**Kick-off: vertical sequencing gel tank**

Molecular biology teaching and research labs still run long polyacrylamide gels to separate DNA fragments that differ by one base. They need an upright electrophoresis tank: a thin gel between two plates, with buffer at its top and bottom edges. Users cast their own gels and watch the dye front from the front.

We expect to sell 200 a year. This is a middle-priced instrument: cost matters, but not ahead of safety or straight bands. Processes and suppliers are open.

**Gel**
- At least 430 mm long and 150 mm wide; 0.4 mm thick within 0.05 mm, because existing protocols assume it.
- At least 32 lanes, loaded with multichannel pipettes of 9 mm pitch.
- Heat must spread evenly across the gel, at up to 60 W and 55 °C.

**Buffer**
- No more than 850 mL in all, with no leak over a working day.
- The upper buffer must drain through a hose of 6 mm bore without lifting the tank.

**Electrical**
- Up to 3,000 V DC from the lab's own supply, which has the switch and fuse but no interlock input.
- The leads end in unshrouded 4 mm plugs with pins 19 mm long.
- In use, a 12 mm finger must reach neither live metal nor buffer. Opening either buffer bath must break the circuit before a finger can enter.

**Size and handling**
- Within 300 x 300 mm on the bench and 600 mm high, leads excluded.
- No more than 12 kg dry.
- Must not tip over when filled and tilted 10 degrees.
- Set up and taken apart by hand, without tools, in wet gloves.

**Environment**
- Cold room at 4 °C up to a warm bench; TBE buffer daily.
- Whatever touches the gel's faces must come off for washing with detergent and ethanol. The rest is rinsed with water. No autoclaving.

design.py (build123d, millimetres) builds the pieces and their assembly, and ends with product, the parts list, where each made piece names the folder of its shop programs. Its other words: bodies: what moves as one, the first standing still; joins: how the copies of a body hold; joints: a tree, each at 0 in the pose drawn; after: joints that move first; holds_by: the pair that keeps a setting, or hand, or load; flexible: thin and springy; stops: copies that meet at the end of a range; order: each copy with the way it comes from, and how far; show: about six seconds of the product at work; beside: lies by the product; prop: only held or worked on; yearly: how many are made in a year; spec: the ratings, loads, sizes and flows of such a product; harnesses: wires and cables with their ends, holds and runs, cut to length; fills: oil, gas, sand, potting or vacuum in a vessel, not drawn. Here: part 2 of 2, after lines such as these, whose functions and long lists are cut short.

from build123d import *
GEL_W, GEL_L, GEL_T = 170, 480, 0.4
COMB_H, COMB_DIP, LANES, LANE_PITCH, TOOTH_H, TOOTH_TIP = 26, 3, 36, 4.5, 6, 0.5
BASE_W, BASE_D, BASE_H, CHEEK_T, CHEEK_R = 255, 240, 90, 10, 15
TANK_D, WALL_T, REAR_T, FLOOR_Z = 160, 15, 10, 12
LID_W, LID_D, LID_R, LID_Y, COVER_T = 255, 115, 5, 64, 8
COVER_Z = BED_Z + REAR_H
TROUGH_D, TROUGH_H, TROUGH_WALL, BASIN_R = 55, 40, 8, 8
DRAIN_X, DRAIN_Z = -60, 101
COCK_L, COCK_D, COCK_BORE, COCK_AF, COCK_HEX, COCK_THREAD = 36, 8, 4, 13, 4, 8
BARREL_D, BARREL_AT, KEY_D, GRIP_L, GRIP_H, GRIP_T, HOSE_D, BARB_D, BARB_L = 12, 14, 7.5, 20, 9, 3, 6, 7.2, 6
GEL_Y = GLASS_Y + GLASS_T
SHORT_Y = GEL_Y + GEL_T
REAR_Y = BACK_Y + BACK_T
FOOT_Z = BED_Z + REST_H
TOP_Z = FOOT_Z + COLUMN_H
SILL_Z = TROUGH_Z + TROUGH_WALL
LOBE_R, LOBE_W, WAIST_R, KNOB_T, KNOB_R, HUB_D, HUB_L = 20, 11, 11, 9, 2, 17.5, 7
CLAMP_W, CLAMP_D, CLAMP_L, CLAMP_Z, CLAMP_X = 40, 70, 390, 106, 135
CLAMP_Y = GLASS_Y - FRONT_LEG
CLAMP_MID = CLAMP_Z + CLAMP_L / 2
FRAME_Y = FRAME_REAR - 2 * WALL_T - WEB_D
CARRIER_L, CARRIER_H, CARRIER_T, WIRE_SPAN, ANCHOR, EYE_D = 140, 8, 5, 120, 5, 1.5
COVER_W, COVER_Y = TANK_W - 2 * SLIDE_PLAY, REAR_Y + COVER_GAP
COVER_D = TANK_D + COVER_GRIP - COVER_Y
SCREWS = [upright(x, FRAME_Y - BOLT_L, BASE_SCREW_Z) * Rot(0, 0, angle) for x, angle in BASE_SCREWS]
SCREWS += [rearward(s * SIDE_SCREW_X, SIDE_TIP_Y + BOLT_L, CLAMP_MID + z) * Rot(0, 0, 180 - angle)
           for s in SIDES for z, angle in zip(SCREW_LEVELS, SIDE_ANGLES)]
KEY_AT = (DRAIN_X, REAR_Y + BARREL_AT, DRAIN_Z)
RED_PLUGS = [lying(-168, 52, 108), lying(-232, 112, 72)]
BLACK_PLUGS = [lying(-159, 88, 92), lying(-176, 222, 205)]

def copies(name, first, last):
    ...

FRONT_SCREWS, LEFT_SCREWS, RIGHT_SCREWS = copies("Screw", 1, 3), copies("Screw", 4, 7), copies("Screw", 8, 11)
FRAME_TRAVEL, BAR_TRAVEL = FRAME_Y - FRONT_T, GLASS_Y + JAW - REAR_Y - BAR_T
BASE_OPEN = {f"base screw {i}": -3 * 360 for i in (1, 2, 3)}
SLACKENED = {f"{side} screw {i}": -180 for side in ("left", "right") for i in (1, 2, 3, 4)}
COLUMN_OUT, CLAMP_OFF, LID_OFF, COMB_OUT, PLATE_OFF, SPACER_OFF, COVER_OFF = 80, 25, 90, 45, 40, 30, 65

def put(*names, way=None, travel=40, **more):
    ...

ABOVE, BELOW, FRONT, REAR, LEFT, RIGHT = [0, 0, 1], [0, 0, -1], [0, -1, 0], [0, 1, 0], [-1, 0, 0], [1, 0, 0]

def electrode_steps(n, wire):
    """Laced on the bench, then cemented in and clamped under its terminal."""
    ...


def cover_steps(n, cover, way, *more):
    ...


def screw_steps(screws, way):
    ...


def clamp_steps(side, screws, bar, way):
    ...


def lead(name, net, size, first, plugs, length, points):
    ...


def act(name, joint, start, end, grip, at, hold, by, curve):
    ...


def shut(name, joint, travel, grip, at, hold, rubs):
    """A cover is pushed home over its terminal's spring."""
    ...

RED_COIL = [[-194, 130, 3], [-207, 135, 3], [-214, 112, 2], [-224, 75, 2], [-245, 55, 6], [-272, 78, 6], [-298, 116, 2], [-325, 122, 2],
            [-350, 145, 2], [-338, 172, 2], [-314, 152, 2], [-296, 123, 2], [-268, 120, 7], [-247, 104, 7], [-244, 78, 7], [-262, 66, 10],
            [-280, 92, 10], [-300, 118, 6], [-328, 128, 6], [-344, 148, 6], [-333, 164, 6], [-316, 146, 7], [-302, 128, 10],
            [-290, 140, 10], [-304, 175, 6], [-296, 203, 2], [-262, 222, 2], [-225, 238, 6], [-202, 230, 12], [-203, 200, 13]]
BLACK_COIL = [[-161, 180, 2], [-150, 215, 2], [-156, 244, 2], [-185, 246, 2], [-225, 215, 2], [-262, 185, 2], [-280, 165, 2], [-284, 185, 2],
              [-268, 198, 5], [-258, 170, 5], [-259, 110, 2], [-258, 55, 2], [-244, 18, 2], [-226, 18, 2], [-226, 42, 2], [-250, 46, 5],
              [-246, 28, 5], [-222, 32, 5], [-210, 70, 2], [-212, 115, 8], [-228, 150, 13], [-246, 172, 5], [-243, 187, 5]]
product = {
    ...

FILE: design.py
    "order": [
        put("Floor-1"), put("Left wall-1", "Right wall-1", way=ABOVE), put("Front wall-1", way=FRONT), put("Rear wall-1", way=REAR),
        put("Cheek-1", way=LEFT), put("Cheek-2", way=RIGHT), put("Terminal block-1", way=ABOVE, travel=70),
        *electrode_steps(1, "Anode wire-1"),
        {"group": "frame", "steps": [put("Pressure plate-2"), put("Pressure web-1", way=FRONT), put("Pressure plate-1", way=FRONT),
                                     put("Pressure pad-1", "Pressure pad-2", way=REAR)]},
        put("@frame", way=ABOVE, travel=50),
        {"group": "column", "steps": [
            put("Chamber back-1"), put("Chamber rim-1", way=FRONT), put("Trough-1", way=REAR), put("Chamber foot-1", "Chamber foot-2", way=REAR),
            put("Electrode post-1", way=ABOVE), *electrode_steps(2, "Cathode wire-1"), put("Drain cock-1", "Cock key-1", way=REAR),
            put("Seal-1", way=FRONT), put("Short plate-1", way=FRONT), put("Spacer-1", "Spacer-2", way=FRONT), put("Long plate-1", way=FRONT),
            *clamp_steps("left", LEFT_SCREWS, "Pressure bar-1", LEFT), *clamp_steps("right", RIGHT_SCREWS, "Pressure bar-2", RIGHT),
            put("Gel-1", in_place="poured")]},
        put("@column", way=ABOVE, travel=COLUMN_OUT), *screw_steps(FRONT_SCREWS, FRONT),
        put("Comb-1", way=ABOVE), *cover_steps(1, "Rear cover-1", ABOVE, "Hood-1"),
        *cover_steps(2, "Lid-1", BELOW, "Lid rail-1", "Lid rail-2"),
        put("Plug pin-1", "Red plug-1", way=ABOVE), put("Plug pin-2", "Red plug-2", way=ABOVE),
        put("Plug pin-3", "Black plug-1", way=ABOVE), put("Plug pin-4", "Black plug-2", way=ABOVE),
    ],
    "harnesses": [lead("Red", "HV+", "AWG14", 1, RED_PLUGS, 970, RED_COIL), lead("Black", "HV-", "AWG16", 3, BLACK_PLUGS, 825, BLACK_COIL)],
    "beside": copies("Plug pin", 1, 4) + copies("Red plug", 1, 2) + copies("Black plug", 1, 2),
    "fills": [{"in": "Chamber back-1", "of": "water", "litres": 0.48}, {"in": "Floor-1", "of": "water", "litres": 0.27}],  # TBE buffer
    "spec": {
        "size": [None, None, TOP_Z + COVER_T], "volts": 3000, "watts": 60, "range_c": [4, 55],
        "mates": [["Socket-1", "4 mm socket"], ["Plug pin-1", "4 mm plug"]],
        "wetted": ["Floor-1", "Left wall-1", "Right wall-1", "Front wall-1", "Rear wall-1", "Terminal block-1", "Chamber back-1", "Chamber rim-1",
                   "Trough-1", "Seal-1", "Short plate-1", "Long plate-1", "Comb-1", "Drain cock-1", "Cock key-1", "Electrode post-1",
                   "Anode wire-1", "Cathode wire-1", "Wire sleeve-1", *copies("Spacer", 1, 2), *copies("Electrode carrier", 1, 2)],
        "meets": ["water"],  # TBE buffer, and water to rinse
        "loads": [{"in": "Chamber back-1", "bar": 0.047},
                  {"joint": "base screw 2", "newton_metres": 0.4}, {"joint": "right screw 2", "newton_metres": 0.4}],
        "flows": [{"of": "water", "bar": 0.047, "in": [0, REAR_Y + TROUGH_D / 2, SILL_Z + CARRIER_H], "out": [DRAIN_X, REAR_Y + COCK_L - 2, DRAIN_Z],
                   "open": {"cover": COVER_OFF, "drain": 90}, "shut": {"drain": 0}, "bore": 3.5}],
        "acts": [
            act("slide the clamp on", "right clamp", CLAMP_OFF, 0, "Right clamp-1", [CLAMP_X - 10, CLAMP_Y, CLAMP_MID], "Chamber back-1",
                [["Right clamp-1", "Long plate-1"]], [[CLAMP_OFF, 1], [15, 4], [1, 4], [0, 8]]),
            act("tighten a side screw", "right screw 4", -720, 0, "Knob-11", (SCREWS[-1] * Pos(LOBE_R, 0, 3)).position, "Right clamp-1",
                [["Screw-11", "Right clamp-1"], ["Screw-11", "Pressure bar-2"], ["Seal-1", "Short plate-1"]],
                [[-720, 10], [-430, 15], [-45, 70], [0, 300]]),
            act("lower the column", "column", COLUMN_OUT, 0, "Right clamp-1", [CLAMP_X - 10, CLAMP_Y, CLAMP_MID], "Floor-1", [],
                [[COLUMN_OUT, -76], [0, -76]]),  # a person takes it by both clamps
            act("tighten a base screw", "base screw 2", -720, 0, "Knob-2", (SCREWS[1] * Pos(LOBE_R, 0, 3)).position, "Floor-1",
                [["Screw-2", "Front wall-1"], ["Screw-2", "Pressure plate-1"], ["Pressure pad-1", "Long plate-1"]],
                [[-720, 10], [-173, 15], [0, 300]]),
            act("insert the comb", "comb", COMB_OUT, 0, "Comb-1", [0, SHORT_Y, FOOT_Z + GEL_L + 18], "Chamber back-1",
                ["wet film between the plates", "the gel under the teeth"], [[COMB_OUT, 0.2], [COMB_DIP, 0.3], [0, 2]]),
            shut("slide the lid shut", "lid", LID_OFF, "Lid-1", [0, LID_Y + LID_D, TOP_Z + COVER_T / 2], "Chamber back-1", ["Lid-1", "Trough-1"]),
            shut("slide the rear cover shut", "cover", COVER_OFF, "Rear cover-1", [0, COVER_Y + COVER_D, COVER_Z + COVER_T / 2], "Floor-1",
                 ["Rear cover-1", "Rear wall-1"]),
            {"act": "push in a plug", "mate": "4 mm plug", "grip": "Red plug-2", "hold": "Floor-1", "by": ["the bought plug's contact spring"],
             "curve": [[0, 0], [4, 10], [8, 7], [15, 7]], "source": "worked"},
            act("open the drain cock", "drain", 0, 90, "Cock key-1", Vector(KEY_AT) + (GRIP_L / 2 - 2, 0, BARREL_D / 2 + GRIP_H / 2),
                "Chamber back-1", ["the bought cock's tight key"], [[0, 0], [3, 80], [10, 60], [90, 60]]),
            act("slide the pressure frame back", "frame", 0, FRAME_TRAVEL, "Pressure plate-1", [40, FRAME_Y + WALL_T, BASE_H + 5], "Floor-1",
                [["Pressure plate-1", "Left wall-1"]], [[0, 1.5], [FRAME_TRAVEL, 1.5]]),
            act("take off the long plate", "long plate", 0, PLATE_OFF, "Long plate-1", [0, GEL_Y, TOP_Z - 4], "Chamber back-1",
                ["adhesion of the gel"], [[0, 0], [0.5, 20], [3, 2], [PLATE_OFF, 2]]),
        ],
    },
    "show": [
        {"move": {"lid": LID_OFF, "cover": COVER_OFF}, "seconds": 0.6}, {"move": {"comb": COMB_OUT, "drain": 90}, "seconds": 0.5},
        {"move": BASE_OPEN, "seconds": 0.8}, {"move": {"frame": FRAME_TRAVEL}, "seconds": 0.2},
        {"move": {"column": COLUMN_OUT}, "seconds": 0.6}, {"move": {"column": 0}, "seconds": 0.6},
        {"move": SLACKENED, "seconds": 0.4}, {"move": dict.fromkeys(SLACKENED, 0), "seconds": 0.4},
        {"move": {"frame": 0}, "seconds": 0.2}, {"move": dict.fromkeys(BASE_OPEN, 0), "seconds": 0.8},
        {"move": {"comb": 0, "drain": 0}, "seconds": 0.5}, {"move": {"lid": 0, "cover": 0}, "seconds": 0.6},
    ],
}
